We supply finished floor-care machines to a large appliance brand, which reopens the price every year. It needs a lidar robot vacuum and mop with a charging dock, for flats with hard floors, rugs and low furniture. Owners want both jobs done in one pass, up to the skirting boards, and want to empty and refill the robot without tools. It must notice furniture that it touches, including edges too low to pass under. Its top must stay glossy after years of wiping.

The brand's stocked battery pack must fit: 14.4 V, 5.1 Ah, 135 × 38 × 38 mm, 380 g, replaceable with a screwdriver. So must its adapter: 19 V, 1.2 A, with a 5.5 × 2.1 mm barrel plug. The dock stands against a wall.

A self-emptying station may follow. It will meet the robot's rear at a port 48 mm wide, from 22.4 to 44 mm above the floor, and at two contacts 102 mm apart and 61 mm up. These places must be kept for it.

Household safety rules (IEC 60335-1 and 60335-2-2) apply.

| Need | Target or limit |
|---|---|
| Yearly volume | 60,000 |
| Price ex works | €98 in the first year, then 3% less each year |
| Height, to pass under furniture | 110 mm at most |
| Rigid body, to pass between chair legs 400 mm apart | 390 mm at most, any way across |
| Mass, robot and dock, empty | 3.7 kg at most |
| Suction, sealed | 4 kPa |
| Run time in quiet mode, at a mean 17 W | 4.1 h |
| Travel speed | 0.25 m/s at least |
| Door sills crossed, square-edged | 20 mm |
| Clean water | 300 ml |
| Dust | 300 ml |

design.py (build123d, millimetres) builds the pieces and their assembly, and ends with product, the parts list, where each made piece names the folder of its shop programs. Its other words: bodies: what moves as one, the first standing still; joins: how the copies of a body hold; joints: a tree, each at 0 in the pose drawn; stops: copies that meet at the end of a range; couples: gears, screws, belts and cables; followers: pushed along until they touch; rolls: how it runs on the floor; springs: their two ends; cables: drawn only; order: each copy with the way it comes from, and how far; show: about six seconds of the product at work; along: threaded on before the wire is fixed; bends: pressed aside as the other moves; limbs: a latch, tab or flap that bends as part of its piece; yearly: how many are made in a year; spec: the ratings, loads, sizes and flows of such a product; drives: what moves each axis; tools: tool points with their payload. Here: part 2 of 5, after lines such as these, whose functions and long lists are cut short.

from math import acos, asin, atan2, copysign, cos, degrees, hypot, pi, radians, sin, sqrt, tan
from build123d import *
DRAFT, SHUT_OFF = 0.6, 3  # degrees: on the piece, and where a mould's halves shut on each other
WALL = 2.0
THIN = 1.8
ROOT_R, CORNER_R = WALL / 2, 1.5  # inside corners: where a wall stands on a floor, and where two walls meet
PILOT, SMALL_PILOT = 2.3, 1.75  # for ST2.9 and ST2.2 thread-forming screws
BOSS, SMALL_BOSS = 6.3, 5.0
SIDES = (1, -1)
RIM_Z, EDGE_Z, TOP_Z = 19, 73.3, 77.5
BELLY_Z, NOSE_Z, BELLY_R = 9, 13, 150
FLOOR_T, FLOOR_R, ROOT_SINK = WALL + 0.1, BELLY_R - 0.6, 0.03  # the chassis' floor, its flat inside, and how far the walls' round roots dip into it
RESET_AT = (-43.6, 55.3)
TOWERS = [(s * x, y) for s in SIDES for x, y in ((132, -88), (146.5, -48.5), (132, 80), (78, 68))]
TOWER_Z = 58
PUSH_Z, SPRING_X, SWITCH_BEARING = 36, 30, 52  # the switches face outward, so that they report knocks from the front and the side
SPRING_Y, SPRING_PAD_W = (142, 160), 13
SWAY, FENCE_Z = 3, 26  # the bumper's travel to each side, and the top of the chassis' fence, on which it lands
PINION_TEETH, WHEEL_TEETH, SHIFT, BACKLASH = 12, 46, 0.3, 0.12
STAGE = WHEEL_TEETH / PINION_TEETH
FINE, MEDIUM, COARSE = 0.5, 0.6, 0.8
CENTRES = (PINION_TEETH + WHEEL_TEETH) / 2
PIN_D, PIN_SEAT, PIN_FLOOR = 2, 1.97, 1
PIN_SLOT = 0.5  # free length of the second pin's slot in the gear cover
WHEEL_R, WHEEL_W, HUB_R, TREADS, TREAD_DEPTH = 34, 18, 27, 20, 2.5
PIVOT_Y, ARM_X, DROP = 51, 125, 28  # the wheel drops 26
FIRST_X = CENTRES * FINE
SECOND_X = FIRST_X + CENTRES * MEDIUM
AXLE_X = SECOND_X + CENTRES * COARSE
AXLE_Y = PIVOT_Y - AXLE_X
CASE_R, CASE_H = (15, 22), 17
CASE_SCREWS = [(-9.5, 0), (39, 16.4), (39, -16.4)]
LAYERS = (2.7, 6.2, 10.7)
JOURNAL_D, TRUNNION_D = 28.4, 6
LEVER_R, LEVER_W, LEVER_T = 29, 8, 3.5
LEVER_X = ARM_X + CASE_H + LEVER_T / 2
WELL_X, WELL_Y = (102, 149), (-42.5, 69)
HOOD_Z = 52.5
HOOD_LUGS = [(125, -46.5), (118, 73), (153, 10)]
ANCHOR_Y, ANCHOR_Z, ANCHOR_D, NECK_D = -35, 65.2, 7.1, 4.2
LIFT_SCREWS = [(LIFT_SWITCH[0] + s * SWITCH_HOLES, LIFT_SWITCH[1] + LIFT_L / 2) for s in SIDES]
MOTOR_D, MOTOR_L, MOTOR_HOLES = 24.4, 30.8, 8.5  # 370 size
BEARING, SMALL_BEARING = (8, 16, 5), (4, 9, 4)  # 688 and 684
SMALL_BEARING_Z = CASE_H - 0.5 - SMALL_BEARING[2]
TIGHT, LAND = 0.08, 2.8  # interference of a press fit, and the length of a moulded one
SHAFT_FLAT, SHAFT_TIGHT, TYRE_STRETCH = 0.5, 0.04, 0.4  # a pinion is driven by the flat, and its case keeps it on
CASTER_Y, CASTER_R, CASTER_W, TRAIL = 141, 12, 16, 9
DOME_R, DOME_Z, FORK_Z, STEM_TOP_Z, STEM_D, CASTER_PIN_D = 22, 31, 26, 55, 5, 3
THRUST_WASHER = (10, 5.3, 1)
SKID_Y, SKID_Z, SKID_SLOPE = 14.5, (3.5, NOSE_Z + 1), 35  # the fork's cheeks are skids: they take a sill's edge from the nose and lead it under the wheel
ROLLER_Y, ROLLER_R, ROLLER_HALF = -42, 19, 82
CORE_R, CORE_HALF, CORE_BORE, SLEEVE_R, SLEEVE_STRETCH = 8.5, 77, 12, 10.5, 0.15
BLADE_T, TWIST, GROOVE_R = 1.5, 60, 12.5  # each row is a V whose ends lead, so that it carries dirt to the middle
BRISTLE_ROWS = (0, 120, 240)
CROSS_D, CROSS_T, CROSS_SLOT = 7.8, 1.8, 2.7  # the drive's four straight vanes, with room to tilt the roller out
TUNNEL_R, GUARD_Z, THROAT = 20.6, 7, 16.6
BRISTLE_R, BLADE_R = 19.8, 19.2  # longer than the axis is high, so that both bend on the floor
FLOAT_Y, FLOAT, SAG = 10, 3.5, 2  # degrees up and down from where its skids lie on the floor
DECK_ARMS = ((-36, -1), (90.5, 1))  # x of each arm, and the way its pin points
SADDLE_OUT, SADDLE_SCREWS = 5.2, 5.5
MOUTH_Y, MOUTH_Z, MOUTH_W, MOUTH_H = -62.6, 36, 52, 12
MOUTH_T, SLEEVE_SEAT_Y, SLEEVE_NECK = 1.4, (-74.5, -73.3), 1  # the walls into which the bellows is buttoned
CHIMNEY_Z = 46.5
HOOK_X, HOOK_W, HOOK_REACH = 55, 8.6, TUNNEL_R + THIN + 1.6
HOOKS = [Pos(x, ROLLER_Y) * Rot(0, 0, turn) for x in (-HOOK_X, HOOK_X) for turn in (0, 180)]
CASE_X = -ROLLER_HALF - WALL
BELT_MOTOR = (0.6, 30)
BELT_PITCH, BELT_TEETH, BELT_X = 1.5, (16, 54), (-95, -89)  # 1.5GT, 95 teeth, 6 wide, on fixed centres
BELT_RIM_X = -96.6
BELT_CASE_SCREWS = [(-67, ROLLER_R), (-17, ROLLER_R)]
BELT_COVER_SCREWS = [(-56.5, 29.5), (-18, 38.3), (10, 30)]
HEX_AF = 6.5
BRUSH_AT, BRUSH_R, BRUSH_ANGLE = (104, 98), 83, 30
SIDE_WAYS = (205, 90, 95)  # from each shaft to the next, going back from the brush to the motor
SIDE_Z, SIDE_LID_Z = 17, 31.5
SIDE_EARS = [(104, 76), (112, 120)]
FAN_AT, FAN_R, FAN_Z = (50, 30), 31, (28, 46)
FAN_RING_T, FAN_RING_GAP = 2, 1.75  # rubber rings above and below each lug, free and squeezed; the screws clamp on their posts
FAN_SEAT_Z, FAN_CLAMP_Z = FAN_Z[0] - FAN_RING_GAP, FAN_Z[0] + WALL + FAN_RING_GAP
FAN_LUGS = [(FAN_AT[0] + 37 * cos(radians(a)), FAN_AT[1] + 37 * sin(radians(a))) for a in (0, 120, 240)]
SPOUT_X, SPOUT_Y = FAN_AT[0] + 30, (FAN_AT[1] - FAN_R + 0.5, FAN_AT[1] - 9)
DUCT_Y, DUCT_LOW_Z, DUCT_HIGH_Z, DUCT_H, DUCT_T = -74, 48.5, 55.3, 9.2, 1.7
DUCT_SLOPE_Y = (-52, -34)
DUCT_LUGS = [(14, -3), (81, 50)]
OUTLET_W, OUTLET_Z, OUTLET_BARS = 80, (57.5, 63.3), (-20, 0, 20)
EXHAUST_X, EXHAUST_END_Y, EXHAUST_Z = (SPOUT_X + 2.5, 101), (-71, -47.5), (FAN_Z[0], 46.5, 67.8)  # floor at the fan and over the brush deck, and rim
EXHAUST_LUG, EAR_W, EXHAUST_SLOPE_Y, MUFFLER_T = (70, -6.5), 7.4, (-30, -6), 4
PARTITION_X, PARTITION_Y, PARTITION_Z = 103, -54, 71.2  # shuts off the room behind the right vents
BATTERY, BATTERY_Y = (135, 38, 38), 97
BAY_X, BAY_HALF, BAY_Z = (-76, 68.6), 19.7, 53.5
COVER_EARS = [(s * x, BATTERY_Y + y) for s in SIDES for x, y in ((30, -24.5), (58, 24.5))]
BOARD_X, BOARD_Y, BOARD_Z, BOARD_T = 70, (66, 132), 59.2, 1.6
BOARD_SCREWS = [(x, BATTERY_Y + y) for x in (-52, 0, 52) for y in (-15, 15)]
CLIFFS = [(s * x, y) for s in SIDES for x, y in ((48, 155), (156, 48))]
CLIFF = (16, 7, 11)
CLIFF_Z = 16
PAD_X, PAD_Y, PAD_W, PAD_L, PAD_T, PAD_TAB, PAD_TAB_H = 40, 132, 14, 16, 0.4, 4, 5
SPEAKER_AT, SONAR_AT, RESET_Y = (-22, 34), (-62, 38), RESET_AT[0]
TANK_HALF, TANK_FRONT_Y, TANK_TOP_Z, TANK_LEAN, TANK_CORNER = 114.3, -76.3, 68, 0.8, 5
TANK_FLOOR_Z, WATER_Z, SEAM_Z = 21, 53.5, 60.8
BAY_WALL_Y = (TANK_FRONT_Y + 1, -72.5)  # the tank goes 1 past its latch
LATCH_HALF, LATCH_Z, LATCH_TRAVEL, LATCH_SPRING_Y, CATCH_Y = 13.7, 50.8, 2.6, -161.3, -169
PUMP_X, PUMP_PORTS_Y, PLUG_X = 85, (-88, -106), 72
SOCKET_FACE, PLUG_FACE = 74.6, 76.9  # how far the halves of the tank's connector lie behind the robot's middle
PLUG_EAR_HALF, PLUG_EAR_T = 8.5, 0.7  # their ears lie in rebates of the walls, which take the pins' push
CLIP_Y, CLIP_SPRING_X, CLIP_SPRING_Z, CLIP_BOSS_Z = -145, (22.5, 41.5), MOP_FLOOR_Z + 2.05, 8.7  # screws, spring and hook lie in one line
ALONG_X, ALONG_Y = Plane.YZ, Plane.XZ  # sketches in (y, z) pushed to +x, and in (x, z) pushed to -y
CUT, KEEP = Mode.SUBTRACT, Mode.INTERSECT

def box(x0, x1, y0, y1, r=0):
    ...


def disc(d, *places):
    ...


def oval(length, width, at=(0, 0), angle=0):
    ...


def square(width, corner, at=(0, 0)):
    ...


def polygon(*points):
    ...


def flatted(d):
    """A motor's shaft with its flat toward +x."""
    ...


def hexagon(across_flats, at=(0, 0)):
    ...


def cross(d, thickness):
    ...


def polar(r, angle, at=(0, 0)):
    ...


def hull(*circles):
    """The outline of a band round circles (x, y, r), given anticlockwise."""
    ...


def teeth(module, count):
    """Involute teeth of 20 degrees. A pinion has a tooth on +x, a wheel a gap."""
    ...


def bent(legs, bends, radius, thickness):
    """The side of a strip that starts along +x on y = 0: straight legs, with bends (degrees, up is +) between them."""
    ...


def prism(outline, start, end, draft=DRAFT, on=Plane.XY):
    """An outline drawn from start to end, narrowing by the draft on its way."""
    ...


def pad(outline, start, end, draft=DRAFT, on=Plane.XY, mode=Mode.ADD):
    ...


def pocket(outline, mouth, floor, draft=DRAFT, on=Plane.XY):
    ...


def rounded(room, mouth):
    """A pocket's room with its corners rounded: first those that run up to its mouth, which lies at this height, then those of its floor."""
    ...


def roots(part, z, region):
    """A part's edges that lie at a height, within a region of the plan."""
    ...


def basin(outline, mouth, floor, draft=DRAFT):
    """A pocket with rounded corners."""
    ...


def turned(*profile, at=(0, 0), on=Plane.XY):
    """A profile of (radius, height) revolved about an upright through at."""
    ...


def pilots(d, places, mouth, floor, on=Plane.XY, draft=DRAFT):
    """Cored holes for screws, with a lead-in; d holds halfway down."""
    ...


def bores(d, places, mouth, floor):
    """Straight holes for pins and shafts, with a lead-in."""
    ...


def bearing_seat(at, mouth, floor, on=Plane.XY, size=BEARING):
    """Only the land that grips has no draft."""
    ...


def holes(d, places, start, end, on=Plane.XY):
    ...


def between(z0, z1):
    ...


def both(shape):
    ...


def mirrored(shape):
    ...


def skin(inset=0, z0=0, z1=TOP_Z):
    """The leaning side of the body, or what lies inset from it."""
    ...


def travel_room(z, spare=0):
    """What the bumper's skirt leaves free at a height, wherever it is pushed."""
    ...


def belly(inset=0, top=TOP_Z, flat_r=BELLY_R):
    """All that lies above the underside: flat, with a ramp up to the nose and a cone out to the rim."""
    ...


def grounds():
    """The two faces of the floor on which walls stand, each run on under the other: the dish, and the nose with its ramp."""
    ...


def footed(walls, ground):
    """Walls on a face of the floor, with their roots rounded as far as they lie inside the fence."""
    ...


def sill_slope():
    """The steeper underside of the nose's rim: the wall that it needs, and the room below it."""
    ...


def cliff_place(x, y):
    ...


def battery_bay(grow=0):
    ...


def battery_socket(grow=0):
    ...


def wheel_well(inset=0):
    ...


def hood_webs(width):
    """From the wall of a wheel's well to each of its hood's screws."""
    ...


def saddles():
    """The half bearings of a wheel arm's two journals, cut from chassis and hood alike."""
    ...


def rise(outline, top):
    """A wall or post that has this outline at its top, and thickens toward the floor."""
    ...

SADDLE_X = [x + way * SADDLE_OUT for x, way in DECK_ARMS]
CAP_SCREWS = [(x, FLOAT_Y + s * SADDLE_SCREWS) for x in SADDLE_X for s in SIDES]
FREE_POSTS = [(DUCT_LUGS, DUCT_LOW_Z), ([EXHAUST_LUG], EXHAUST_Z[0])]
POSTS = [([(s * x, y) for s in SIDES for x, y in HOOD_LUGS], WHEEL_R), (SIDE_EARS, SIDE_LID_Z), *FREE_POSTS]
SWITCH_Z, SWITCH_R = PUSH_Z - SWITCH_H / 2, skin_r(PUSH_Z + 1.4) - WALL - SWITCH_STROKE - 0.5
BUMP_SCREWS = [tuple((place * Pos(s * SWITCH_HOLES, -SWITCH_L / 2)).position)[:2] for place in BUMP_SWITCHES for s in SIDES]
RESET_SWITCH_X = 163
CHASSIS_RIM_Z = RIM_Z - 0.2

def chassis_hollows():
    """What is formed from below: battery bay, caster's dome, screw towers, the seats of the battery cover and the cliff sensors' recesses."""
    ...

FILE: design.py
def make_chassis():
    rim = CHASSIS_RIM_Z
    tray = BELLY_Z + WALL
    nose = NOSE_Z + WALL
    floor = belly(1)
    with BuildPart() as p:
        # The tall walls have round roots: fence, wheel wells, battery bay, caster's dome, screw towers, and the partition that leads the fan's air to the right vents
        fence = rise((travel_room(FENCE_Z) - travel_room(FENCE_Z, THIN)) & box(-200, 200, BAY_WALL_Y[1] - 1.2, 200), FENCE_Z)
        wells, well_roots = (both(rise(wheel_well(sink) - wheel_well(THIN - 0.2 - sink), WHEEL_R - sink)) for sink in (0, ROOT_SINK))
        bay, dome = prism(battery_bay(THIN + 0.1), BELLY_Z, BAY_Z + THIN), prism(disc(2 * DOME_R + 4, (0, CASTER_Y)), NOSE_Z, DOME_Z + WALL)
        rear_towers, front_towers = (rise(disc(10.4, *places), TOWER_Z) for places in (TOWERS[1::4], TOWERS[2::4] + TOWERS[3::4]))
        x, y, (low, high), t = PARTITION_X, PARTITION_Y, EXHAUST_END_Y, 1.5
        front = polygon((x, high + 0.2), (x + 3.6, high + 0.2), (x + 11, y - t), (180, y - t), (180, y), (x + 11.6, y), (x + 4.2, high + 0.2 + t), (x, high + 0.2 + t))
        posts = [rise(disc(BOSS, *places), top) for places, top in [*FREE_POSTS, (FAN_LUGS, FAN_SEAT_Z)]] + [rise(disc(19, SONAR_AT), tray + 9)]
        on_dish, on_nose = grounds()
        add(footed([fence & floor], belly(0, rim) - belly(FLOOR_T, flat_r=FLOOR_R)))
        for standing, ground, plan in (
            ([*wells, *posts], on_dish, box(-153, 153, -50, 74)),
            ([*well_roots, dome], on_nose, box(-153, 153, 50, 72) + box(-27, 27, 70, 166.2)),
            ([bay, front_towers], on_nose, box(-140, 140, 60, 88) + box(-80, 80, 70, 124)),
            ([rise(front, PARTITION_Z) & skin(WALL + 1.2), rear_towers], on_dish, box(100, 175, -60, -40) + box(-156, -138, -58, -40)),
        ):
            add(footed(standing, ground) & floor & prism(plan, 0, TOP_Z, 0))
        walls = [prism(disc(12, *COVER_EARS), BELLY_Z, 19.2), rise(disc(SMALL_BOSS, *COVER_EARS), 23.5)] + [rise(disc(BOSS, *places), top) for places, top in POSTS if (places, top) not in FREE_POSTS]
        walls += [prism(disc(NECK_D, *FAN_LUGS), FAN_SEAT_Z, FAN_CLAMP_Z)]
        walls += [web for outline in hood_webs(5.2) for web in both(rise(outline, WHEEL_R))]
        walls += both(rise(box(TOWERS[1][0] - 4, TOWERS[1][0] + 1, TOWERS[1][1] + 2, WELL_Y[0] + 1.2), WHEEL_R))  # joins a tower to the well beside it
        # Rim of the roller's opening, on which the deck rests when the robot is lifted, and the saddles of its pins
        walls += [rise(box(-80, 102, -13, -11.4), ROLLER_R - 4 - (FLOAT_Y + 13) * tan(radians(SAG)))]
        walls += [rise(disc(SMALL_BOSS, *CAP_SCREWS) + [box(x - 1.6, x + 1.6, FLOAT_Y - 4, FLOAT_Y + 4) for x in SADDLE_X], ROLLER_R + 2.2)]
        # Troughs of the bumper's springs, stands of its switches, pockets of sensors and speaker
        trough = box(SPRING_X - 4.9, SPRING_X + 4.9, SPRING_Y[0] - 1.5, SPRING_Y[0] + 11) - box(SPRING_X - 3.5, SPRING_X + 3.5, SPRING_Y[0], 170)
        walls += both(rise(trough, PUSH_Z + 3.5)) + both(rise(box(SPRING_X - 0.7, SPRING_X + 0.7, SPRING_Y[0] - 1, SPRING_Y[0] + 11), PUSH_Z - 3.1))
        walls += [rise(disc(SMALL_BOSS, *BUMP_SCREWS), SWITCH_Z)]
        walls += [rise(cliff_place(*c) * box(-9.4, 9.4, -4.9, 4.9, 1), 25) for c in CLIFFS]
        walls += [rise(disc(31, SPEAKER_AT) - disc(28.1, SPEAKER_AT), tray + 4)]
        walls += [rise(box(RESET_SWITCH_X - 7, RESET_SWITCH_X - 5.4, RESET_Y - 6, RESET_Y + 4) + box(RESET_SWITCH_X - 12, RESET_SWITCH_X - 6, RESET_Y - 3.8, RESET_Y - 2.4), RESET_AT[1] + 4)]
        # Ribs of the floor, and the ring on which the side brush's gearbox lies
        walls += [rise(box(-102, 102, 21.4, 22.6) - disc(33, SPEAKER_AT), tray + 3.5), rise(box(-102, 102, 53.4, 54.6), tray + 3.5)]
        walls += [rise(box(x - 0.6, x + 0.6, -12, 77), tray + 3.5) for x in (-46, 2)]
        walls += [rise(disc(25, BRUSH_AT) - disc(22, BRUSH_AT), SIDE_Z), rise(disc(13, SIDE_SHAFTS[3]) - disc(10, SIDE_SHAFTS[3]), SIDE_Z)]
        # The partition's sill, on which the exhaust lies
        walls += [rise(box(x + 0.1, x + t + 0.2, low - 2.5, high + 1), EXHAUST_Z[1])]
        walls += [rise(box(TOWERS[1][0] - 4.4, TOWERS[1][0] + 4.4, y - 1, TOWERS[1][1] - 2), TOWER_Z - 0.2)]  # joins it to the tower beside it
        add([solid & floor for wall in walls for solid in wall.solids()])
        # The tank's bay: front wall, side walls with rails, and the raised floors beside them
        pocket(box(-200, 200, -200, BAY_WALL_Y[0] + 1), 0, TOP_Z - 1, 0)
        back, front = BAY_WALL_Y
        add(prism(polygon((back + 0.1, BELLY_Z), (front + 0.1, BELLY_Z), (front - 0.03, rim + WALL), (back + 0.02, rim + WALL), (back, rim)), -200, 200, 0, ALONG_X) & belly())
        add(between(rim, TOP_Z) - skin(WALL + 0.6), mode=CUT)
        pad(box(-TANK_HALF - 2.7, TANK_HALF + 2.7, back + 0.05, front - 0.1), rim, TANK_TOP_Z)
        side = TANK_HALF + 1.2
        horn = [prism(box(side, side + 2.6, -180, front - 0.2), rim, TANK_TOP_Z - 1), prism(box(side + 1, 200, -180, back + 1), rim, rim + WALL)]
        horn += [prism(box(side - 10, side + 2, -118, back + 1), RIM_Z, rim - WALL, 0)]
        horn += [prism(disc(11.2, TOWERS[0]), RIM_Z + 1, TOWER_Z)]
        add([h for piece in horn for h in both(piece & skin(WALL + 0.6))])
        neck, seat = MOUTH_W / 2 + SLEEVE_NECK, MOUTH_Z - MOUTH_H / 2 - SLEEVE_NECK
        pocket(box(-neck - 0.4, neck + 0.4, -80, -70), TANK_TOP_Z, seat)
        for y0, y1 in ((-80, SLEEVE_SEAT_Y[0] + 0.2), (SLEEVE_SEAT_Y[1] - 0.2, -66)):  # room for the bellows' flanges and lip
            pocket(box(-neck - 5.5, neck + 5.5, y0, y1), DUCT_HIGH_Z, seat - 5, 0.4)
        pocket(box(-OUTLET_W / 2 - 2.4, OUTLET_W / 2 + 2.4, -80, -70), TANK_TOP_Z, DUCT_HIGH_Z)
        rebate = box(PLUG_X - PLUG_EAR_HALF - 0.3, PLUG_X + PLUG_EAR_HALF + 0.3, -80, -SOCKET_FACE + PLUG_EAR_T + 0.12)
        pocket(box(PLUG_X - 7.1, PLUG_X + 7.1, -80, -70) + rebate, TANK_TOP_Z, SEAM_Z - 2.5)
        # Bosses on the battery bay and the caster's dome
        pad(disc(SMALL_BOSS + 0.1, *BOARD_SCREWS), BAY_Z + 1, BOARD_Z)
        pad(disc(STEM_D + 5.2, (0, CASTER_Y)), DOME_Z + 1, STEM_TOP_Z - 2.2)
        # Round roots of the stem's boss, and in the tank's bay of side walls, towers, rails and raised floors
        feet = [(DOME_Z + WALL, disc(STEM_D + 6, (0, CASTER_Y)))]
        for s in SIDES:
            feet += [(rim + WALL, box(s * (side + 2), s * (side + 3), -130, front) + disc(12, (s * TOWERS[0][0], TOWERS[0][1])))]
            feet += [(RIM_Z, box(s * (side - 0.5), s * (side + 0.5), -119, back + 0.3)), (rim, box(s * (side + 1), s * (side + 40), back - 0.3, back + 0.3))]
        fillet([edge for z, region in feet for edge in roots(p.part, z, region)], ROOT_R)
        slope, below = sill_slope()
        add(slope)
        add(below, mode=CUT)
        add(chassis_hollows(), mode=CUT)
        for y in (BATTERY_Y - 9, BATTERY_Y + 9):  # ribs that keep the battery off its lead
            pad(box(BAY_X[0] - 0.5, -BATTERY[0] / 2 - 0.1, y - 0.9, y + 0.9), BAY_Z + 0.2, NOSE_Z + 6)
        # Openings
        pocket(box(-WELL_X[0] + 0.6, WELL_X[0] - 0.6, BAY_WALL_Y[1] + 0.3, -13.2, 1), tray + 0.2, 0, 0)
        pocket(box(-WELL_X[0] + 0.6, CASE_X + 1, -16, -10.5, 1), tray + 0.2, 0, 0)  # the belt's case sinks into this
        add(both(prism(box(WELL_X[0] + 2.2, WELL_X[1] - 2.2, WELL_Y[0] + 2.2, 46, 2), tray + 2, 0, 0)), mode=CUT)
        add([s for saddle in saddles() for s in both(saddle)], mode=CUT)
        for x in SADDLE_X:
            pocket(disc(4.3, (FLOAT_Y, ROLLER_R)) + polygon((FLOAT_Y - 2.15, ROLLER_R), (FLOAT_Y + 2.15, ROLLER_R), (FLOAT_Y + 2.25, 23), (FLOAT_Y - 2.25, 23)), x - 4, x + 4, 0, ALONG_X)
        for c in CLIFFS:
            pocket(cliff_place(*c) * box(-CLIFF[0] / 2 - 0.1, CLIFF[0] / 2 + 0.1, -CLIFF[1] / 2 - 0.1, CLIFF[1] / 2 + 0.1), 25, CLIFF_Z + 1.5)
            pocket(cliff_place(*c) * box(-6.8, 6.8, -2.4, 2.4), CLIFF_Z + 1.5, 5)
        pocket(disc(16.2, SONAR_AT), tray + 9, tray)
        holes(13, [SONAR_AT], BELLY_Z, tray)
        holes(2, [polar(r, a, SPEAKER_AT) for r in (4.5, 9) for a in range(0, 360, 60)], BELLY_Z, tray + 1)
        holes(11.3, [BRUSH_AT], NOSE_Z, nose + 1)
        pocket(disc(STEM_D + 0.6, (0, CASTER_Y)), STEM_TOP_Z - 2.2, DOME_Z)
        pocket(battery_socket(0.1), BAY_Z + THIN, BAY_Z - ROOT_R, 0)
        for x, s in ((x, s) for x in (-PAD_X, PAD_X) for s in SIDES):
            pocket(box(x - PAD_TAB / 2, x + PAD_TAB / 2, PAD_Y + s * (PAD_L / 2 - 0.3), PAD_Y + s * (PAD_L / 2 + 0.8)), NOSE_Z, nose + 1, 0)
        holes(3.2, TOWERS, TOWER_Z - WALL, TOWER_Z)
        for places, top in POSTS:
            pilots(PILOT, places, top, top - 9)
        pilots(SMALL_PILOT, BUMP_SCREWS, SWITCH_Z, SWITCH_Z - 6.5)
        pilots(SMALL_PILOT, FAN_LUGS, FAN_CLAMP_Z, FAN_CLAMP_Z - 12)
        pilots(SMALL_PILOT, CAP_SCREWS, ROLLER_R + 2.2, ROLLER_R - 4)
        pilots(SMALL_PILOT, BOARD_SCREWS, BOARD_Z, BAY_Z)
    return p.part


def make_battery_cover():
    with BuildPart() as p:
        pad(battery_bay(-0.25) + disc(8, *COVER_EARS) + [box(x - 2.5, x + 2.5, y, BATTERY_Y) for x, y in COVER_EARS], NOSE_Z, NOSE_Z + THIN, 0)
        pad(disc(8, *COVER_EARS), NOSE_Z + THIN, 17.4, 1)
        pocket(disc(5.1, *COVER_EARS), NOSE_Z, 16, 1)
        holes(2.4, COVER_EARS, 16, 17.4)
    return p.part


def make_charging_pad():
    tab = prism(Sketch(bent((PAD_L / 2, PAD_TAB_H), (90,), PAD_T, PAD_T)), -PAD_TAB / 2, PAD_TAB / 2, 0, ALONG_X)
    with BuildPart() as p:
        pad(box(-PAD_W / 2, PAD_W / 2, -PAD_L / 2 + 0.5, PAD_L / 2 - 0.5, 1), 0, PAD_T, 0)
        add([tab, tab.mirror(Plane.XZ)])
    return p.part


# ---- Wheel modules
def case_outline(inset=0):
    return hull((0, 0, CASE_R[0] - inset), (AXLE_X, 0, CASE_R[1] - inset))


def make_gearcase():
    axle, pins = [(AXLE_X, 0)], [(FIRST_X, 0), (SECOND_X, 0)]
    shoulder, end = WELL_X[0] + THIN + 0.4 - ARM_X, WELL_X[0] - 0.4 - ARM_X
    with BuildPart() as p:
        pad(case_outline(), CASE_H, 0)
        pocket(case_outline(1.6), CASE_H, WALL)
        add(turned((MOTOR_D / 2 + 0.2, 0), (CASE_R[0] - 0.2, 0), (CASE_R[0] - 0.42, shoulder), (JOURNAL_D / 2, shoulder), (JOURNAL_D / 2 - 0.03, end), (MOTOR_D / 2 + 0.45, end)))
        pad(disc(SMALL_BOSS + 0.2, *CASE_SCREWS), WALL, CASE_H)
        pad(disc(19.6, *axle), WALL, 0.5 + BEARING[2])
        pad(disc(19.6, *axle), 0, -0.8)
        pad(disc(5, pins[0]), WALL, LAYERS[0] - 0.2)
        pad(disc(5, pins[1]), WALL, LAYERS[1] - 0.2)
        bearing_seat(axle[0], 0.5 + BEARING[2], 0.5)
        holes(13.5, axle, -1, 1)
        holes(PIN_SEAT, pins, PIN_FLOOR, CASE_H)
        holes(6.6, [(0, 0)], 0, WALL)
        holes(3.2, [(0, s * MOTOR_HOLES) for s in SIDES], 0, WALL)
        pilots(SMALL_PILOT, CASE_SCREWS, CASE_H, CASE_H - 9)
        pocket(disc(2.6, *CASE_SCREWS[1:]), 0, CASE_H - 10.5, 1)
    return p.part


def make_right_gear_cover():
    pins, top = [(FIRST_X, 0), (SECOND_X, 0)], CASE_H + WALL
    shoulder, peg = WELL_X[1] - THIN - 0.4 - ARM_X, (SMALL_BEARING[0] + TIGHT) / 2
    with BuildPart() as p:
        pad(case_outline(), CASE_H, top, 0)
        pad(oval(LEVER_R + LEVER_W, LEVER_W, (0, -LEVER_R / 2), 90), CASE_H, CASE_H + LEVER_T)
        pad(disc(9), top, shoulder)
        pad(disc(TRUNNION_D), shoulder, shoulder + 2.8)
        pocket(disc(3), shoulder + 2.8, top - 0.5)
        pad(disc(5.1, pins[0]), CASE_H, LAYERS[2] - 0.3)
        pad(disc(3.4), CASE_H, LAYERS[0] + 3.8)  # keeps the pinion on
        add(turned((0, CASE_H), (2.7, CASE_H), (2.7, CASE_H - 0.5), (peg, CASE_H - 0.5), (peg, SMALL_BEARING_Z + 0.6), (peg - 0.4, SMALL_BEARING_Z + 0.2), (0, SMALL_BEARING_Z + 0.2), at=(AXLE_X, 0)))
        pocket(disc(1.6, (AXLE_X, 0)), top, CASE_H - 2.5)
        pad(disc(5, *pins), top, top + 1.4)
        pilots(PIN_D + 0.15, pins[:1], LAYERS[2] - 0.3, top + 0.2)
        # The first pin locates the cover; the second, which sits deep in the case, has a slot that points to it
        pocket(oval(PIN_D + PIN_SLOT, PIN_D + 0.05, pins[1]), CASE_H, top + 0.2, 0)
        pocket(oval(PIN_D + PIN_SLOT + 0.5, PIN_D + 0.55, pins[1]), CASE_H, CASE_H + 0.5, 30)
        pocket(disc(2.6, *CASE_SCREWS) + disc(3.2, (0, -LEVER_R)), CASE_H, CASE_H + LEVER_T)
    return p.part


def make_left_gear_cover():
    with BuildPart() as p:
        add(make_right_gear_cover())
        mirror(about=Plane.XZ, mode=Mode.REPLACE)
    return p.part


def make_motor_pinion():
    with BuildPart() as p:
        pad(teeth(FINE, PINION_TEETH), 0, 3.3, 0)
        pocket(flatted(2 - SHAFT_TIGHT), 0, 3.3, 0)
        bores(2 - SHAFT_TIGHT, [(0, 0)], 0, 0.6)
    return p.part


def cluster(wheel_module, width, pinion_module, height):
    """A wheel with the next stage's pinion on it, running on a steel pin."""
    root = wheel_module * (WHEEL_TEETH / 2 - 1.55)
    with BuildPart() as p:
        pad(teeth(wheel_module, WHEEL_TEETH), 0, width, 0)
        pocket(disc(2 * root - 3.6) - disc(6), 0, width - 1.8, 3)
        pad(teeth(pinion_module, PINION_TEETH), width, height, 0)
        bores(PIN_D + 0.1, [(0, 0)], 0, height)
    return p.part


def make_first_gear():
    return cluster(FINE, 3, MEDIUM, 7.5)


def make_second_gear():
    return cluster(MEDIUM, 4, COARSE, 10.5)


def make_axle_gear():
    low, top = LAYERS[2], CASE_H - 0.3
    with BuildPart() as p:
        pad(teeth(COARSE, WHEEL_TEETH), low, top, 0)
        pocket(disc(29.5) - disc(13), top, low + 2.2, 2)
        pad(disc(10), low, 0.5 + BEARING[2])
        pad(disc(BEARING[0] + TIGHT), 0.5 + BEARING[2], 0, 0)
        pad(hexagon(HEX_AF), 0, -9)
        bearing_seat((0, 0), top, SMALL_BEARING_Z, size=SMALL_BEARING)
        pocket(disc(7), SMALL_BEARING_Z, SMALL_BEARING_Z - 0.4)
        pilots(4.55, [(0, 0)], SMALL_BEARING_Z - 0.4, 1.5)
        pilots(PILOT, [(0, 0)], -9, -0.3)
    return p.part


def hub_outline(start, r=HUB_R):
    """Keyways run in from each side to the middle, staggered, so that they also keep the tyre on."""
    return disc(2 * r) - [Rot(0, 0, a) * box(HUB_R - 1.2, HUB_R + 1, -2, 2) for a in range(start, 360, 72)]


def make_wheel_hub():
    inner, outer = -1 - WHEEL_W, -1
    hollow, spokes = disc(2 * HUB_R - 5.2), [Rot(0, 0, a) * box(0, HUB_R, -0.63, 0.63) for a in range(45, 360, 72)]
    with BuildPart() as p:
        pad(hub_outline(45), -10, inner)
        pad(hub_outline(9), -10, outer)
        basin(hollow, inner, -11)
        pocket(disc(2 * HUB_R - 5) - disc(10.2), outer, outer - 1)
        basin(hollow - disc(10.4) - spokes, outer - 1, -9)
        pad(disc(10.2), outer, -0.05, 0)
        pocket(hexagon(HEX_AF + 0.1), 0, -9)
        holes(3.2, [(0, 0)], -11, -9)
    return p.part

def make_tyre():
    inner, outer, step = -1 - WHEEL_W, -1, 360 / TREADS
    groove = polygon((WHEEL_R - TREAD_DEPTH, -2), (WHEEL_R + 1, -2.9), (WHEEL_R + 1, 2.9), (WHEEL_R - TREAD_DEPTH, 2))  # right across, so that a sill's edge drops in
    with BuildPart() as p:
        pad(disc(2 * WHEEL_R) - hub_outline(45, HUB_R - TYRE_STRETCH), -10, inner, 0)
        pad(disc(2 * WHEEL_R) - hub_outline(9, HUB_R - TYRE_STRETCH), -10, outer, 0)
        with PolarLocations(0, TREADS, step / 2):
            pocket(groove, inner, outer, 0)
        with PolarLocations(0, TREADS):
            pocket(oval(3.6, 1.8, (HUB_R + 2.8, 0), 90), inner, outer, 0)
    return p.part


def hood_form(inset=0):
    arm = polygon((-50, 20), (80, 20), (80, HOOD_Z - inset), (40, HOOD_Z - inset), (0, 58.3 - inset), (-50, 58.3 - inset))
    wheel = prism(disc(2 * (WHEEL_R + 3.4 - inset), (AXLE_Y, WHEEL_R)), 90, 140, 0, ALONG_X) & prism(box(80, ARM_X + 2.4 - inset, -60, 60), WHEEL_R - 1, 80)
    return (prism(arm, 90, 160, 0, ALONG_X) + wheel) & prism(wheel_well(inset), WHEEL_R, 80)


def hood_room():
    return rounded(hood_form(THIN), WHEEL_R)


def make_right_wheel_hood():
    lever = Pos(PIVOT_Y, WHEEL_R) * Rot(0, 0, DROP) * box(-LEVER_W / 2, 30, 0, 40) & box(0, PIVOT_Y + LEVER_W / 2 + 0.4, HOOD_Z - 3, 60)
    with BuildPart() as p:
        add(hood_form())
        pad(disc(7.4, *HOOD_LUGS), WHEEL_R, WHEEL_R + WALL, 0)
        pad(Sketch() + hood_webs(14), WHEEL_R, WHEEL_R + WALL, 0)
        add(hood_room(), mode=CUT)
        pad(box(ARM_X + 3, ARM_X + 15, AXLE_Y - 2, AXLE_Y + 2), 57, WHEEL_R + CASE_R[1], 0)  # the arm's upper stop
        pad(disc(ANCHOR_D + 0.1, (LEVER_X, ANCHOR_Y)), 57.5, ANCHOR_Z - 1.4)
        pad(disc(NECK_D, (LEVER_X, ANCHOR_Y)), ANCHOR_Z - 1.4, ANCHOR_Z)  # for the spring's eye
        pilots(SMALL_PILOT, [(LEVER_X, ANCHOR_Y)], ANCHOR_Z, 57.8)
        pad(disc(SMALL_BOSS - 0.4, *LIFT_SCREWS), HOOD_Z - 1, HOOD_Z - 5.4)
        pilots(SMALL_PILOT, LIFT_SCREWS, HOOD_Z, HOOD_Z - 5.4)
        pocket(lever, LEVER_X - LEVER_T / 2 - 0.6, LEVER_X + LEVER_T / 2 + 0.6, 0, ALONG_X)  # the slot's end is the lower stop
        add(saddles(), mode=CUT)
        holes(3.2, HOOD_LUGS, WHEEL_R, WHEEL_R + WALL)
    return p.part


def make_left_wheel_hood():
    return mirrored(make_right_wheel_hood())


def coil(outer, wire, length):
    with BuildPart() as p:
        pad(disc(outer) - disc(outer - 2 * wire), 0, length, 0)
    return p.part


WHEEL_SPRING = Vector(0, ANCHOR_Y + ANCHOR_D / 2 + 0.05, ANCHOR_Z - 0.7), Vector(0, PIVOT_Y - LEVER_W / 2 - 0.03, WHEEL_R + LEVER_R)
SPRINGS = {
    "wheel": (6, 0.75, (WHEEL_SPRING[1] - WHEEL_SPRING[0]).length),
    "bumper": (6, 0.45, SPRING_Y[1] - SPRING_Y[0]),
    "latch": (4, 0.4, TANK_TOP_Z - 2 * THIN - LATCH_Z + LATCH_TRAVEL),
    "clip": (4, 0.45, CLIP_SPRING_X[1] - CLIP_SPRING_X[0]),
}


def make_wheel_spring():
    return coil(*SPRINGS["wheel"])


def make_bumper_spring():
    return coil(*SPRINGS["bumper"])


def make_latch_spring():
    return coil(*SPRINGS["latch"])


def make_clip_spring():
    return coil(*SPRINGS["clip"])


# ---- Caster, about its swivel axis
def make_caster_fork():
    thrust = DOME_Z - THRUST_WASHER[2]
    heel = SKID_Y - (SKID_Z[1] - SKID_Z[0]) / tan(radians(SKID_SLOPE))
    cheek = polygon((-TRAIL - 5, FORK_Z), (SKID_Y + 0.2, FORK_Z), (SKID_Y, SKID_Z[1]), (heel, SKID_Z[0]), (-TRAIL, SKID_Z[0]), (-TRAIL - 4.5, CASTER_R - 3))
    with BuildPart() as p:
        pad(disc(37), FORK_Z, FORK_Z + WALL, 0)
        pad(disc(10), FORK_Z + WALL, thrust - 0.4)
        pad(disc(7), thrust - 0.4, thrust)  # a narrow land under the steel washer
        add(both(prism(cheek, 0, 20, 0, ALONG_X) & prism(box(CASTER_W / 2 + 0.2, CASTER_W / 2 + 3, -20, 20), FORK_Z, 0)))
        holes(CASTER_PIN_D - TIGHT, [(-TRAIL, CASTER_R)], -20, 20, ALONG_X)
        bores(STEM_D - TIGHT, [(0, 0)], FORK_Z, DOME_Z)
    return p.part


def make_caster_wheel():
    half = CASTER_W / 2
    with BuildPart() as p:
        with BuildSketch(Plane.XZ):
            with BuildLine():
                ThreePointArc((CASTER_R - 1.6, -half), (CASTER_R, 0), (CASTER_R - 1.6, half))
                Polyline((CASTER_R - 1.6, half), (1.6, half), (1.6, -half), (CASTER_R - 1.6, -half))
            make_face()
        revolve(axis=Axis.Z)
        for s in SIDES:
            pocket(disc(2 * CASTER_R - 6) - disc(6.6), s * half, s * 1, 1)
    return p.part


def headed(d, length, head, height):
    """The profile of a pin that is knurled under its head."""
    return [(0, -height), (head / 2, -height), (head / 2, 0), (d / 2, 0), (d / 2, length - 0.3), (d / 2 - 0.3, length), (0, length)]


STEM_PROFILE, CASTER_PIN_PROFILE = headed(STEM_D, STEM_TOP_Z - FORK_Z, 8.5, 1.2), headed(CASTER_PIN_D, CASTER_W + 6, 5, 0.8)
STEM_GROOVE, STEM_GROOVE_D = (STEM_TOP_Z - FORK_Z - 2, STEM_TOP_Z - FORK_Z - 1.25), 4  # for a DIN 6799 clip


def make_caster_stem():
    with BuildPart() as p:
        add(turned(*STEM_PROFILE))
        pocket(disc(STEM_D + 1) - disc(STEM_GROOVE_D), *STEM_GROOVE, 0)
    return p.part


def make_caster_axle():
    with BuildPart() as p:
        add(turned(*CASTER_PIN_PROFILE))
    return p.part


# ---- Brush deck and roller
ROLLER = (ROLLER_Y, ROLLER_R)


def from_parting(outline, low, high):
    """An outline drawn both ways from the deck's parting, at the roller's axis."""
    return prism(outline, ROLLER_R, low) + prism(outline, ROLLER_R, high)


def make_brush_deck():
    outer, end = TUNNEL_R + THIN, ROLLER_HALF + WALL
    with BuildPart() as p:
        pad(disc(2 * outer, ROLLER) & box(-100, 0, ROLLER_R, 60), -end, end + 0.3, 0, ALONG_X)
        pad(box(-end - 2, end + 0.3, -100, 0), ROLLER_R, 60, mode=KEEP)
        pad(box(-end - 2, end + 0.3, ROLLER_Y - outer, ROLLER_Y + outer), ROLLER_R, GUARD_Z)
        pocket(box(-100, -end, -100, 0), 0, 60, 0)
        pad(box(-MOUTH_W / 2 - 5, MOUTH_W / 2 + 5, MOUTH_Y - 0.2, -48), ROLLER_R, CHIMNEY_Z)
        add(from_parting(box(end - 1, end + 8.2, ROLLER_Y - 12, ROLLER_Y + 12), GUARD_Z, ROLLER_R + 12))
        for x, way in DECK_ARMS:
            add(from_parting(box(x - 1.5, x + 1.5, ROLLER_Y + 11, FLOAT_Y + 4), ROLLER_R - 4, ROLLER_R + 4))
            pad(disc(4, (FLOAT_Y, ROLLER_R)), x, x + way * (SADDLE_OUT + 3), 0, ALONG_X)
        pad(disc(SMALL_BOSS + 0.6, *BELT_CASE_SCREWS), -end, -end + 9, 0, ALONG_X)
        for x in (-HOOK_X, HOOK_X):  # lugs for the guard's hooks
            pad(box(x - 5, x + 5, ROLLER_Y - outer - 1.6, ROLLER_Y + outer + 1.6), ROLLER_R, ROLLER_R - 2, 0)
        room = prism(disc(2 * TUNNEL_R, ROLLER) + polygon((ROLLER_Y - TUNNEL_R, ROLLER_R), (ROLLER_Y + TUNNEL_R, ROLLER_R), (ROLLER_Y + TUNNEL_R + 0.3, -5), (ROLLER_Y - TUNNEL_R - 0.3, -5)), -100, 100, 0, ALONG_X)
        add(room & prism(box(-ROLLER_HALF - 0.4, ROLLER_HALF + 0.4, -100, 0), GUARD_Z, 60), mode=CUT)
        pocket(box(-MOUTH_W / 2 - 3.2, MOUTH_W / 2 + 3.2, MOUTH_Y + MOUTH_T - 0.2, -49.6), ROLLER_R, CHIMNEY_Z - THIN)
        pocket(box(end, end + 6.5, ROLLER_Y - 10.3, ROLLER_Y + 10.3), GUARD_Z, ROLLER_R + 10)
        pocket(box(end - 4, end + 2, ROLLER_Y - 7, ROLLER_Y + 7), GUARD_Z, ROLLER_R + 7)
        pocket(mouth_outline(SLEEVE_NECK), 60, 70, 0, ALONG_Y)
        holes(20.2, [ROLLER], -end, -end + 3, ALONG_X)
        pilots(SMALL_PILOT, BELT_CASE_SCREWS, -end, -end + 6, ALONG_X)
    return p.part


def mouth_outline(grow=0):
    return box(-MOUTH_W / 2 - grow, MOUTH_W / 2 + grow, MOUTH_Z - MOUTH_H / 2 - grow, MOUTH_Z + MOUTH_H / 2 + grow, 4 + grow)


def hook_form(side):
    """A guard's hook tapers, as does the steel under its barb."""
    return prism(side, -6, 6, 0, ALONG_X) & prism(box(-HOOK_W / 2, HOOK_W / 2, 0, 40), GUARD_Z, 30, SHUT_OFF)


def make_brush_guard():
    reach, under = HOOK_REACH, GUARD_Z - WALL
    leg = [(reach + 0.3, GUARD_Z), (reach + 1.9, GUARD_Z), (reach + 1.5, ROLLER_R + 3.8), (reach + 0.5, ROLLER_R + 3.8)]
    hook = polygon(*leg, (reach - 0.8, ROLLER_R + 0.9), (reach - 0.8, ROLLER_R + 0.05), (reach + 0.15, ROLLER_R + 0.05))
    with BuildPart() as p:
        pad(box(-ROLLER_HALF - WALL + 0.2, ROLLER_HALF + 10, ROLLER_Y - reach - 3, ROLLER_Y + reach + 3, 3), GUARD_Z, under, 2)
        chamfer(p.edges().group_by(Axis.Z)[0], 0.7)
        for s in SIDES:  # skids
            skid = polygon((ROLLER_Y - 25, under), (ROLLER_Y + 25, under), (ROLLER_Y - 4, 0), (ROLLER_Y - 16, 0))
            add(prism(skid, -100, 100, 0, ALONG_X) & prism(box(s * (ROLLER_HALF - 1.4), s * (ROLLER_HALF + 0.6), -100, 0), under, -1, 2))
        pad(box(-CORE_HALF, CORE_HALF, ROLLER_Y - THROAT - 2.6, ROLLER_Y - THROAT), under, under - 0.9, 0)  # backs the squeegee
        pocket(box(-CORE_HALF - 2, CORE_HALF + 2, ROLLER_Y - THROAT - 1, ROLLER_Y + THROAT, 1.5), GUARD_Z, under - 1, 0)
        for place, rear in zip(HOOKS, (False, True) * 2):
            with Locations(place):
                add(hook_form(hook))
                half = 16 if rear else HOOK_W / 2 + 0.4  # a rear hook stands on a bar, which twists when the tab under it is pushed forward
                pocket(box(-half, half, reach - 1.6, reach + 0.3), under, GUARD_Z, 0)
                if rear:
                    pad(box(-6, 6, reach + 0.5, reach + 2.1), under, 1.2, 1)
        pad(box(ROLLER_HALF + 3.5, ROLLER_HALF + 7, ROLLER_Y - 8, ROLLER_Y + 8), GUARD_Z, ROLLER_R - 10, 0)
    return p.part


def make_squeegee():
    """Flat; its own y is the robot's z."""
    with BuildPart() as p:
        pad(box(-CORE_HALF, CORE_HALF, 0.1, GUARD_Z, 0.5), 0, 1, 0)
    return p.part


def make_pivot_cap():
    with BuildPart() as p:
        pad(oval(2 * SADDLE_SCREWS + 5.6, 5.6, angle=90), 0, THIN, 0)
        holes(2.4, [(0, s * SADDLE_SCREWS) for s in SIDES], 0, THIN)
    return p.part


def belt_case_outline(inset=0):
    return hull((*ROLLER, 16.3 - inset), (*BELT_MOTOR, 13 - inset))


def make_belt_case():
    plate = CASE_X - WALL
    with BuildPart() as p:
        pad(belt_case_outline() + disc(SMALL_BOSS + 0.2, *BELT_COVER_SCREWS), CASE_X, BELT_RIM_X, on=ALONG_X)
        pocket(belt_case_outline(1.6) - disc(SMALL_BOSS, *BELT_COVER_SCREWS), BELT_RIM_X, plate, on=ALONG_X)
        pad(hull((*BELT_CASE_SCREWS[0], 3.2), (*ROLLER, 12)), CASE_X, plate, on=ALONG_X)
        pad(disc(20, ROLLER), CASE_X, CASE_X + 1.8, on=ALONG_X)
        pad(disc(20, ROLLER), plate, plate - 2.3, on=ALONG_X)
        bearing_seat(ROLLER, plate - 2.3, plate - 2.3 + BEARING[2], ALONG_X)
        pocket(disc(13.5, ROLLER), CASE_X + 2, plate, on=ALONG_X)
        holes(10.1, [BELT_MOTOR], plate, CASE_X, ALONG_X)
        holes(2.7, [(BELT_MOTOR[0], BELT_MOTOR[1] + s * 8) for s in SIDES], plate, CASE_X, ALONG_X)
        holes(2.4, BELT_CASE_SCREWS, plate, CASE_X, ALONG_X)
        pilots(SMALL_PILOT, BELT_COVER_SCREWS, BELT_RIM_X, plate + 0.5, ALONG_X)
    return p.part


def make_belt_cover():
    with BuildPart() as p:
        pad(belt_case_outline() + disc(SMALL_BOSS + 0.2, *BELT_COVER_SCREWS), BELT_RIM_X, BELT_RIM_X - THIN, 0, ALONG_X)
        pad(disc(3.8, ROLLER), BELT_RIM_X, BELT_RIM_X + 5, 0, ALONG_X)
        holes(2.4, BELT_COVER_SCREWS, BELT_RIM_X, BELT_RIM_X - THIN, ALONG_X)
    return p.part


def pulley_r(count):
    return count * BELT_PITCH / 2 / pi - 0.2


def pulley_teeth(count):
    """Grooves for a 1.5GT belt."""
    r = pulley_r(count)
    return disc(2 * r) - [oval(1.7, 0.85, polar(r + 0.28, a * 360 / count), a * 360 / count) for a in range(count)]


def make_roller_pulley():
    """Its own z is the robot's x."""
    seat = CASE_X - WALL - 2.3
    with BuildPart() as p:
        pad(pulley_teeth(BELT_TEETH[1]), BELT_X[0] - 0.2, BELT_X[1] + 0.2, 0)
        pad(disc(27.8), BELT_X[0] - 0.2, BELT_X[0] - 1.2, 0)
        basin(disc(19.6) - disc(8.4), BELT_X[0] - 1.2, BELT_X[1] - 1.8, 1)
        pad(disc(10), BELT_X[1] + 0.2, seat, 0)
        pad(disc(BEARING[0] + TIGHT), seat, -ROLLER_HALF, 0)
        pad(cross(CROSS_D, CROSS_T), -ROLLER_HALF, -ROLLER_HALF + 6)
        pilots(4.05, [(0, 0)], BELT_X[0] - 1.2, -ROLLER_HALF - 1.6)
    return p.part


def make_motor_pulley():
    with BuildPart() as p:
        pad(pulley_teeth(BELT_TEETH[0]), BELT_X[0] - 0.5, BELT_X[1] + 0.2, 0)
        pad(disc(10), BELT_X[1] + 0.2, BELT_X[1] + 1.4, 0)
        pocket(flatted(2.3 - SHAFT_TIGHT), BELT_X[1] + 1.4, BELT_X[0] - 0.5, 0)
        bores(2.3 - SHAFT_TIGHT, [(0, 0)], BELT_X[1] + 1.4, BELT_X[1] + 0.8)
    return p.part


def make_belt():
    small, large = (pulley_r(n) for n in BELT_TEETH)
    with BuildPart() as p:
        pad(hull((*ROLLER, large + 0.8), (*BELT_MOTOR, small + 0.8)) - hull((*ROLLER, large), (*BELT_MOTOR, small)), *BELT_X, 0, ALONG_X)
    return p.part


def core_section(r=CORE_R):
    """Three keyways for the sleeve."""
    return disc(2 * r) - [Rot(0, 0, a) * box(CORE_R - 1, CORE_R + 1, -1.5, 1.5) for a in range(30, 360, 120)]


def make_roller_core():
    with BuildPart() as p:
        pad(core_section() - hexagon(CORE_BORE), -CORE_HALF, CORE_HALF, 0)
    return p.part


def make_roller_end():
    """z = 0 is the core's end."""
    face = ROLLER_HALF - CORE_HALF - 0.2
    with BuildPart() as p:
        pad(disc(26), 0, WALL, 0)
        pad(disc(12), WALL, face, 0)
        pad(hexagon(CORE_BORE - 0.05), 0, -6)
        pocket(cross(CROSS_D + 1.2, CROSS_SLOT), face, -4.4)
        add(turned((0, face), (CROSS_D / 2 - 0.9, face), (0, face - 1.2)), mode=CUT)
    return p.part


def chevron(section):
    """A section swept from the roller's middle to both its ends, where it is ahead by the twist."""
    half = Solid.extrude_linear_with_rotation(section.face(), (0, 0, 0), (0, 0, CORE_HALF), -TWIST)
    return [half, half.mirror(Plane.XY)]


def make_roller_blade():
    """A sleeve with three blades, and between them three grooves for the bristles."""
    lips = disc(2 * GROOVE_R) & (box(0, 20, -BLADE_T / 2 - 1.3, BLADE_T / 2 + 1.3) - box(0, 20, -BLADE_T / 2, BLADE_T / 2))
    rows = [Rot(0, 0, a + turn) * row for a in BRISTLE_ROWS for turn, row in ((0, lips), (60, box(0, BLADE_R, -BLADE_T / 2, BLADE_T / 2)))]
    with BuildPart() as p:
        add(chevron(disc(2 * SLEEVE_R) + rows))
        pocket(core_section(CORE_R - SLEEVE_STRETCH), -CORE_HALF, CORE_HALF, 0)
    return p.part


def make_bristle_strip():
    """As it lies in its groove."""
    bundle = prism(polygon((GROOVE_R, -1.2), (BRISTLE_R, -2.6), (BRISTLE_R, 2.6), (GROOVE_R, 1.2)), -0.5, 0.5, 0, ALONG_Y)
    with BuildPart() as p:
        add(chevron(box(SLEEVE_R, GROOVE_R + 0.6, -BLADE_T / 2, BLADE_T / 2)))
        add([Pos(0, 0, z) * Rot(0, 0, -TWIST * abs(z) / CORE_HALF) * bundle for z in ((k - 10.5) * 7 for k in range(22))])
    return p.part


def make_idle_spindle():
    """Its own z is the robot's x."""
    seat = ROLLER_HALF + WALL + 0.2
    with BuildPart() as p:
        pad(disc(10), ROLLER_HALF, seat, 0)
        pad(disc(BEARING[0] + TIGHT), seat, seat + BEARING[2] - 0.3, 0)
        pad(cross(CROSS_D + 1, CROSS_SLOT - 0.15), ROLLER_HALF, ROLLER_HALF - 8)
        pocket(disc(3.6), seat + BEARING[2], ROLLER_HALF + 1.5)
    return p.part


def make_end_block():
    seat = ROLLER_HALF + WALL + 0.2
    with BuildPart() as p:
        pad(square(20, 5), seat, seat + BEARING[2] + 1)
        bearing_seat((0, 0), seat, seat + BEARING[2])
        pocket(disc(14.4), seat + BEARING[2], seat + 7, 2)  # the widest shoulder bore for a 688
    return p.part


def swept_mouth(rows):
    """A sleeve's form through (distance behind the robot's middle, growth of the mouth's outline)."""
    return Solid.make_loft([mouth_outline(grow).face().outer_wire().moved(ALONG_Y.offset(d).location) for d, grow in rows], ruled=True)


FOLD_PITCH, FOLD_DEPTH, FOLD_T = 4.6, 5, 0.6
FOLDS = [sum((-MOUTH_Y, -SLEEVE_SEAT_Y[1])) / 2 + s * FOLD_PITCH / 2 for s in (-1, 1)]
BELLOWS_LIP = 77.8  # 1.2 past the tank's face
BELLOWS_BORE = [(-MOUTH_Y - MOUTH_T - 0.7, 0), *[(at + d, grow) for at in FOLDS for d, grow in ((-1.3, 0), (-0.4, FOLD_DEPTH), (0.4, FOLD_DEPTH), (1.3, 0))], (75.4, 0), (BELLOWS_LIP, 3.6)]


def make_bellows():
    def button(front, back):
        """Two flanges, either side of a wall."""
        return [(front - 0.7, 2.4), (front - 0.05, 2.4), (front, SLEEVE_NECK), (back, SLEEVE_NECK), (back + 0.05, 2.4), (back + 0.6, 2.4)]

    deck, seat = button(-MOUTH_Y - MOUTH_T, -MOUTH_Y), button(-SLEEVE_SEAT_Y[1], -SLEEVE_SEAT_Y[0])
    folds = [(at + d, grow + FOLD_T) for at in FOLDS for d, grow in ((-1.8, 0), (-0.9, FOLD_DEPTH), (0.9, FOLD_DEPTH), (1.8, 0))]  # they take up the deck's float
    with BuildPart() as p:
        add(swept_mouth([*deck, *folds[1:-1], *seat, (75.3, 1), (BELLOWS_LIP, 4.7)]))  # the lip lies against the tank
        add(swept_mouth(BELLOWS_BORE), mode=CUT)
    return p.part


# ---- Side brush
SIDE_SHAFTS = [BRUSH_AT]  # brush, second gear, first gear, motor
for way, module in zip(SIDE_WAYS, (MEDIUM, FINE, FINE)):
    SIDE_SHAFTS.append(polar(CENTRES * module, way, SIDE_SHAFTS[-1]))
SIDE_TURNS = [0]  # how each gear stands, from the motor on, so that the teeth mesh
for way in SIDE_WAYS[::-1]:
    SIDE_TURNS.append(way + 180 - (SIDE_TURNS[-1] - way - 180) / STAGE)
SIDE_LAYERS = [SIDE_Z + z for z in (2.3, 9.8, 13.3)]  # underside of the output gear, tops of the two clusters


def side_outline(inset=0):
    return hull((*BRUSH_AT, 17 - inset), (*SIDE_SHAFTS[3], 14.6 - inset), (*SIDE_SHAFTS[1], 14.6 - inset))


def make_side_gearcase():
    floor = SIDE_Z + THIN
    with BuildPart() as p:
        pad(side_outline(), SIDE_LID_Z, SIDE_Z)
        pocket(side_outline(1.6), SIDE_LID_Z, floor)
        pad(disc(11, BRUSH_AT), SIDE_Z, NOSE_Z)
        pad(disc(11, BRUSH_AT) + disc(5, SIDE_SHAFTS[1]), floor, SIDE_LAYERS[0] - 0.2)
        pad(disc(4.6, SIDE_SHAFTS[2]), floor, SIDE_LAYERS[2] - 6.7)
        pad(disc(3.2, SIDE_SHAFTS[3]), floor, SIDE_LAYERS[2] - 3.6)  # keeps the pinion on
        pilots(8.25, [BRUSH_AT], SIDE_LAYERS[0] - 0.2, NOSE_Z)
        holes(PIN_SEAT, SIDE_SHAFTS[1:3], SIDE_Z + PIN_FLOOR, SIDE_LID_Z)
    return p.part


SIDE_MOTOR_SCREWS = [polar(MOTOR_HOLES, SIDE_WAYS[2] + s * 90, SIDE_SHAFTS[3]) for s in SIDES]


def make_side_lid():
    top = SIDE_LID_Z + THIN
    with BuildPart() as p:
        pad(side_outline() + [hull((*BRUSH_AT, 10), (*ear, 3.6)) for ear in SIDE_EARS], SIDE_LID_Z, top, 0)
        pad(side_outline(1.75) - side_outline(2.8), SIDE_LID_Z, SIDE_LID_Z - 0.9, 0)
        pad(disc(4.3, BRUSH_AT), SIDE_LID_Z, SIDE_LAYERS[0] + 4.3)
        pocket(disc(2, BRUSH_AT), top, SIDE_LAYERS[0] + 5.6)
        pad(disc(4.6, SIDE_SHAFTS[1]), SIDE_LID_Z, SIDE_LAYERS[1] + 0.2)
        pad(disc(4.6, SIDE_SHAFTS[2]), SIDE_LID_Z, SIDE_LAYERS[2] + 0.2)
        holes(PIN_D + 0.05, SIDE_SHAFTS[1:3], SIDE_LAYERS[1], top - 1.1)
        holes(6.6, SIDE_SHAFTS[3:], SIDE_LID_Z, top)
        holes(2.2, SIDE_MOTOR_SCREWS, SIDE_LID_Z, top)
        holes(3.2, SIDE_EARS, SIDE_LID_Z, top)
    return p.part


def make_side_first_gear():
    return cluster(FINE, 3, FINE, 6.5)


def make_side_output_gear():
    low = SIDE_LAYERS[0]
    with BuildPart() as p:
        pad(teeth(MEDIUM, WHEEL_TEETH), low, low + 4, 0)
        pocket(disc(22) - disc(8), low + 4, low + 1.8, 3)
        pad(disc(8), low, NOSE_Z - 0.4, 0)
        pad(hexagon(HEX_AF), NOSE_Z - 0.4, 8.4)
        pocket(disc(3.6), low + 4, NOSE_Z + 2.4)
        pilots(SMALL_PILOT, [(0, 0)], 8.4, NOSE_Z + 1.2)
    return p.part


def make_side_brush_hub():
    with BuildPart() as p:
        add(turned((0, 6.8), (9, 6.8), (14, 8), (14.1, 9.2), (14, 12.4), (0, 12.4)))
        with PolarLocations(0, 3):
            pocket(box(6, 16, -2.05, 2.05), 12.4, 9.2)
        with PolarLocations(0, 3, 60):
            pocket(polygon((5.6, -1.5), (11, -6), (12.4, 0), (11, 6), (5.6, 1.5)), 12.4, 9.2, 1)
        pocket(hexagon(HEX_AF + 0.1), 12.6, 8.4)
        holes(2.4, [(0, 0)], 6, 9)
    return p.part


def tuft(heights, reach=BRUSH_R):
    """A sleeve that droops to a fanned bundle of bristles; heights of its middle at the sleeve's end, midway and at the tip."""
    rows = [(6.1, 10.6, 4, 2.8), (15, 10.6, 4, 2.8), (26, 10.2, 4, 2.8), (44, heights[0], 4, 2.8), (44.5, heights[0], 2.8, 2), (62, heights[1], 4.5, 2), (reach, heights[2], 8, 2)]
    with BuildPart() as p:
        for x, z, width, height in rows:
            with BuildSketch(ALONG_X.offset(x)), Locations((0, z)):
                RectangleRounded(width, height, 0.6)
        loft(ruled=True)
    return p.part


def make_tuft():
    return tuft((5.6, 2.2, 1.1))


def make_riding_tuft():
    return tuft((7.2, 7, 7.3), BRUSH_R - 4)


# ---- Suction duct
def duct_outline(inset=0):
    half, (x, y), r = OUTLET_W / 2 + DUCT_T - inset, FAN_AT, 22 - inset
    return polygon((-half, -90), (half, -90), (half, -66 + inset * 0.3), (x + r, -20 + inset * 0.3), (x + r, y), (x - r, y), (20 + inset, -15 - inset * 0.6), (-half, -55 - inset * 0.5)) + disc(2 * r, FAN_AT)


def duct_layer(low, high):
    """What lies between two heights above the duct's stepped underside."""
    path = [(DUCT_Y, DUCT_HIGH_Z), (DUCT_SLOPE_Y[0], DUCT_HIGH_Z), (DUCT_SLOPE_Y[1], DUCT_LOW_Z), (70, DUCT_LOW_Z)]
    return prism(polygon(*[(y, z + low) for y, z in path], *[(y, z + high) for y, z in path[::-1]]), -80, 110, 0, ALONG_X)


def above_duct_floor():
    path = [(-100, DUCT_HIGH_Z), (DUCT_SLOPE_Y[0], DUCT_HIGH_Z), (DUCT_SLOPE_Y[1], DUCT_LOW_Z), (70, DUCT_LOW_Z)]
    return prism(polygon(*[(y, z + DUCT_T) for y, z in path], (70, 90), (-100, 90)), -80, 110, 0, ALONG_X)


def make_duct():
    top = DUCT_HIGH_Z + DUCT_H
    stop = ROLLER_R + (FLOAT_Y + 56) * sin(radians(FLOAT)) + (CHIMNEY_Z - ROLLER_R) * cos(radians(FLOAT))
    stop_y = FLOAT_Y - (FLOAT_Y + 56) * cos(radians(FLOAT)) + (CHIMNEY_Z - ROLLER_R) * sin(radians(FLOAT))
    with BuildPart() as p:
        add(prism(duct_outline(), DUCT_LOW_Z, 80) & duct_layer(0, DUCT_H))
        for lug, root in zip(DUCT_LUGS, ((27, -3), (62, 38))):
            pad(hull((*lug, 3.7), (*root, 4)), DUCT_LOW_Z, DUCT_LOW_Z + DUCT_T, 0)
        add(rounded(prism(duct_outline(DUCT_T), top, 40) & above_duct_floor(), top), mode=CUT)
        pad(box(-10, 10, stop_y - 1.2, stop_y), DUCT_HIGH_Z + 0.5, stop + 0.1)  # the brush deck's upper stop
        pad(box(-MOUTH_W / 2 - SLEEVE_NECK, MOUTH_W / 2 + SLEEVE_NECK, SLEEVE_SEAT_Y[0] - 0.1, SLEEVE_SEAT_Y[1] + 0.1), DUCT_HIGH_Z, MOUTH_Z + MOUTH_H / 2 + SLEEVE_NECK)  # the top of the bellows' seat
        holes(30, [FAN_AT], DUCT_LOW_Z, DUCT_LOW_Z + DUCT_T)
        holes(3.2, DUCT_LUGS, DUCT_LOW_Z, DUCT_LOW_Z + DUCT_T)
    return p.part


def make_duct_cover():
    with BuildPart() as p:
        add(prism(duct_outline(), 40, 80, 0) & duct_layer(DUCT_H, DUCT_H + DUCT_T))
        add(prism(duct_outline(DUCT_T + 0.25) - duct_outline(DUCT_T + 1.45), 40, 80, 0) & duct_layer(DUCT_H - 1, DUCT_H))
        add(prism(duct_outline(0.7) - duct_outline(1), 40, 80, 0) & duct_layer(DUCT_H - 0.3, DUCT_H))  # a square energy director
    return p.part


def flat(outline, thickness):
    with BuildPart() as p:
        pad(outline, 0, thickness, 0)
    return p.part


def make_duct_gasket():
    return flat(box(-OUTLET_W / 2 - 2, OUTLET_W / 2 + 2, -5.9, 5.9, 1) - box(-OUTLET_W / 2 + 1.2, OUTLET_W / 2 - 1.2, -2.8, 2.8, 1), 4)


def make_fan_gasket():
    return flat(disc(42) - disc(31), 3.5)


def make_fan_mount():
    return flat(disc(10.4) - disc(NECK_D), FAN_RING_T)


def exhaust_outline(inset=0):
    """From the fan's spout, back beside the right wheel, and out through the partition; the end is open."""
    (left, right), (back, front), i = EXHAUST_X, EXHAUST_END_Y, inset
    end, head = PARTITION_X + 3 + 5 * i, SPOUT_Y[1] + 2 - i
    return polygon((left + i, head), (left + i, -11.5 - 0.3 * i), (75 + i, -22 - 0.3 * i), (75 + i, -52 + 0.4 * i), (88 + 0.5 * i, back + i), (end, back + i), (end, front - i), (right - i, front - i), (right - i, head))


def above_exhaust_floor(height):
    (low, high, _), (back, front) = EXHAUST_Z, EXHAUST_SLOPE_Y
    path = [(-90, high + height), (back + height * 0.3, high + height), (front + height * 0.3, low + height), (40, low + height)]
    return prism(polygon(*path, (40, 90), (-90, 90)), 50, 130, 0, ALONG_X)


def spout_outline(grow=0):
    return box(SPOUT_Y[0] + 1.5 - grow, SPOUT_Y[1] - 1.5 + grow, FAN_Z[0] + WALL - grow, FAN_Z[1] - 1.5 + grow)


def exhaust_room():
    low, _, rim = EXHAUST_Z
    return rounded(prism(exhaust_outline(DUCT_T), rim, low) & above_exhaust_floor(DUCT_T), rim)


def exhaust_reach():
    """The open end leans, as the mould's halves shut on each other there."""
    return prism(box(0, PARTITION_X + 3, -90, 90), EXHAUST_Z[2], 0, SHUT_OFF)

def make_exhaust():
    (low, _, rim), (x, y), left = EXHAUST_Z, EXHAUST_LUG, EXHAUST_X[0]
    with BuildPart() as p:
        add(prism(exhaust_outline(), rim, low - 1) & above_exhaust_floor(0) & exhaust_reach())
        pad(disc(EAR_W, EXHAUST_LUG) + box(x, left + 1, y - EAR_W / 2, y + EAR_W / 2), low, low + DUCT_T, 0)
        pad(polygon((left + 1, low), (left + 1, rim), (left - 0.1, rim), (left - 0.6, low)), -y - EAR_W / 2, -y + EAR_W / 2, 0, ALONG_Y)  # the ear's root, drawn the other way
        add(exhaust_room(), mode=CUT)
        pocket(spout_outline(), SPOUT_X + 2, EXHAUST_X[0] + 3, 0, ALONG_X)
        holes(3.2, [EXHAUST_LUG], low, low + DUCT_T)
    return p.part
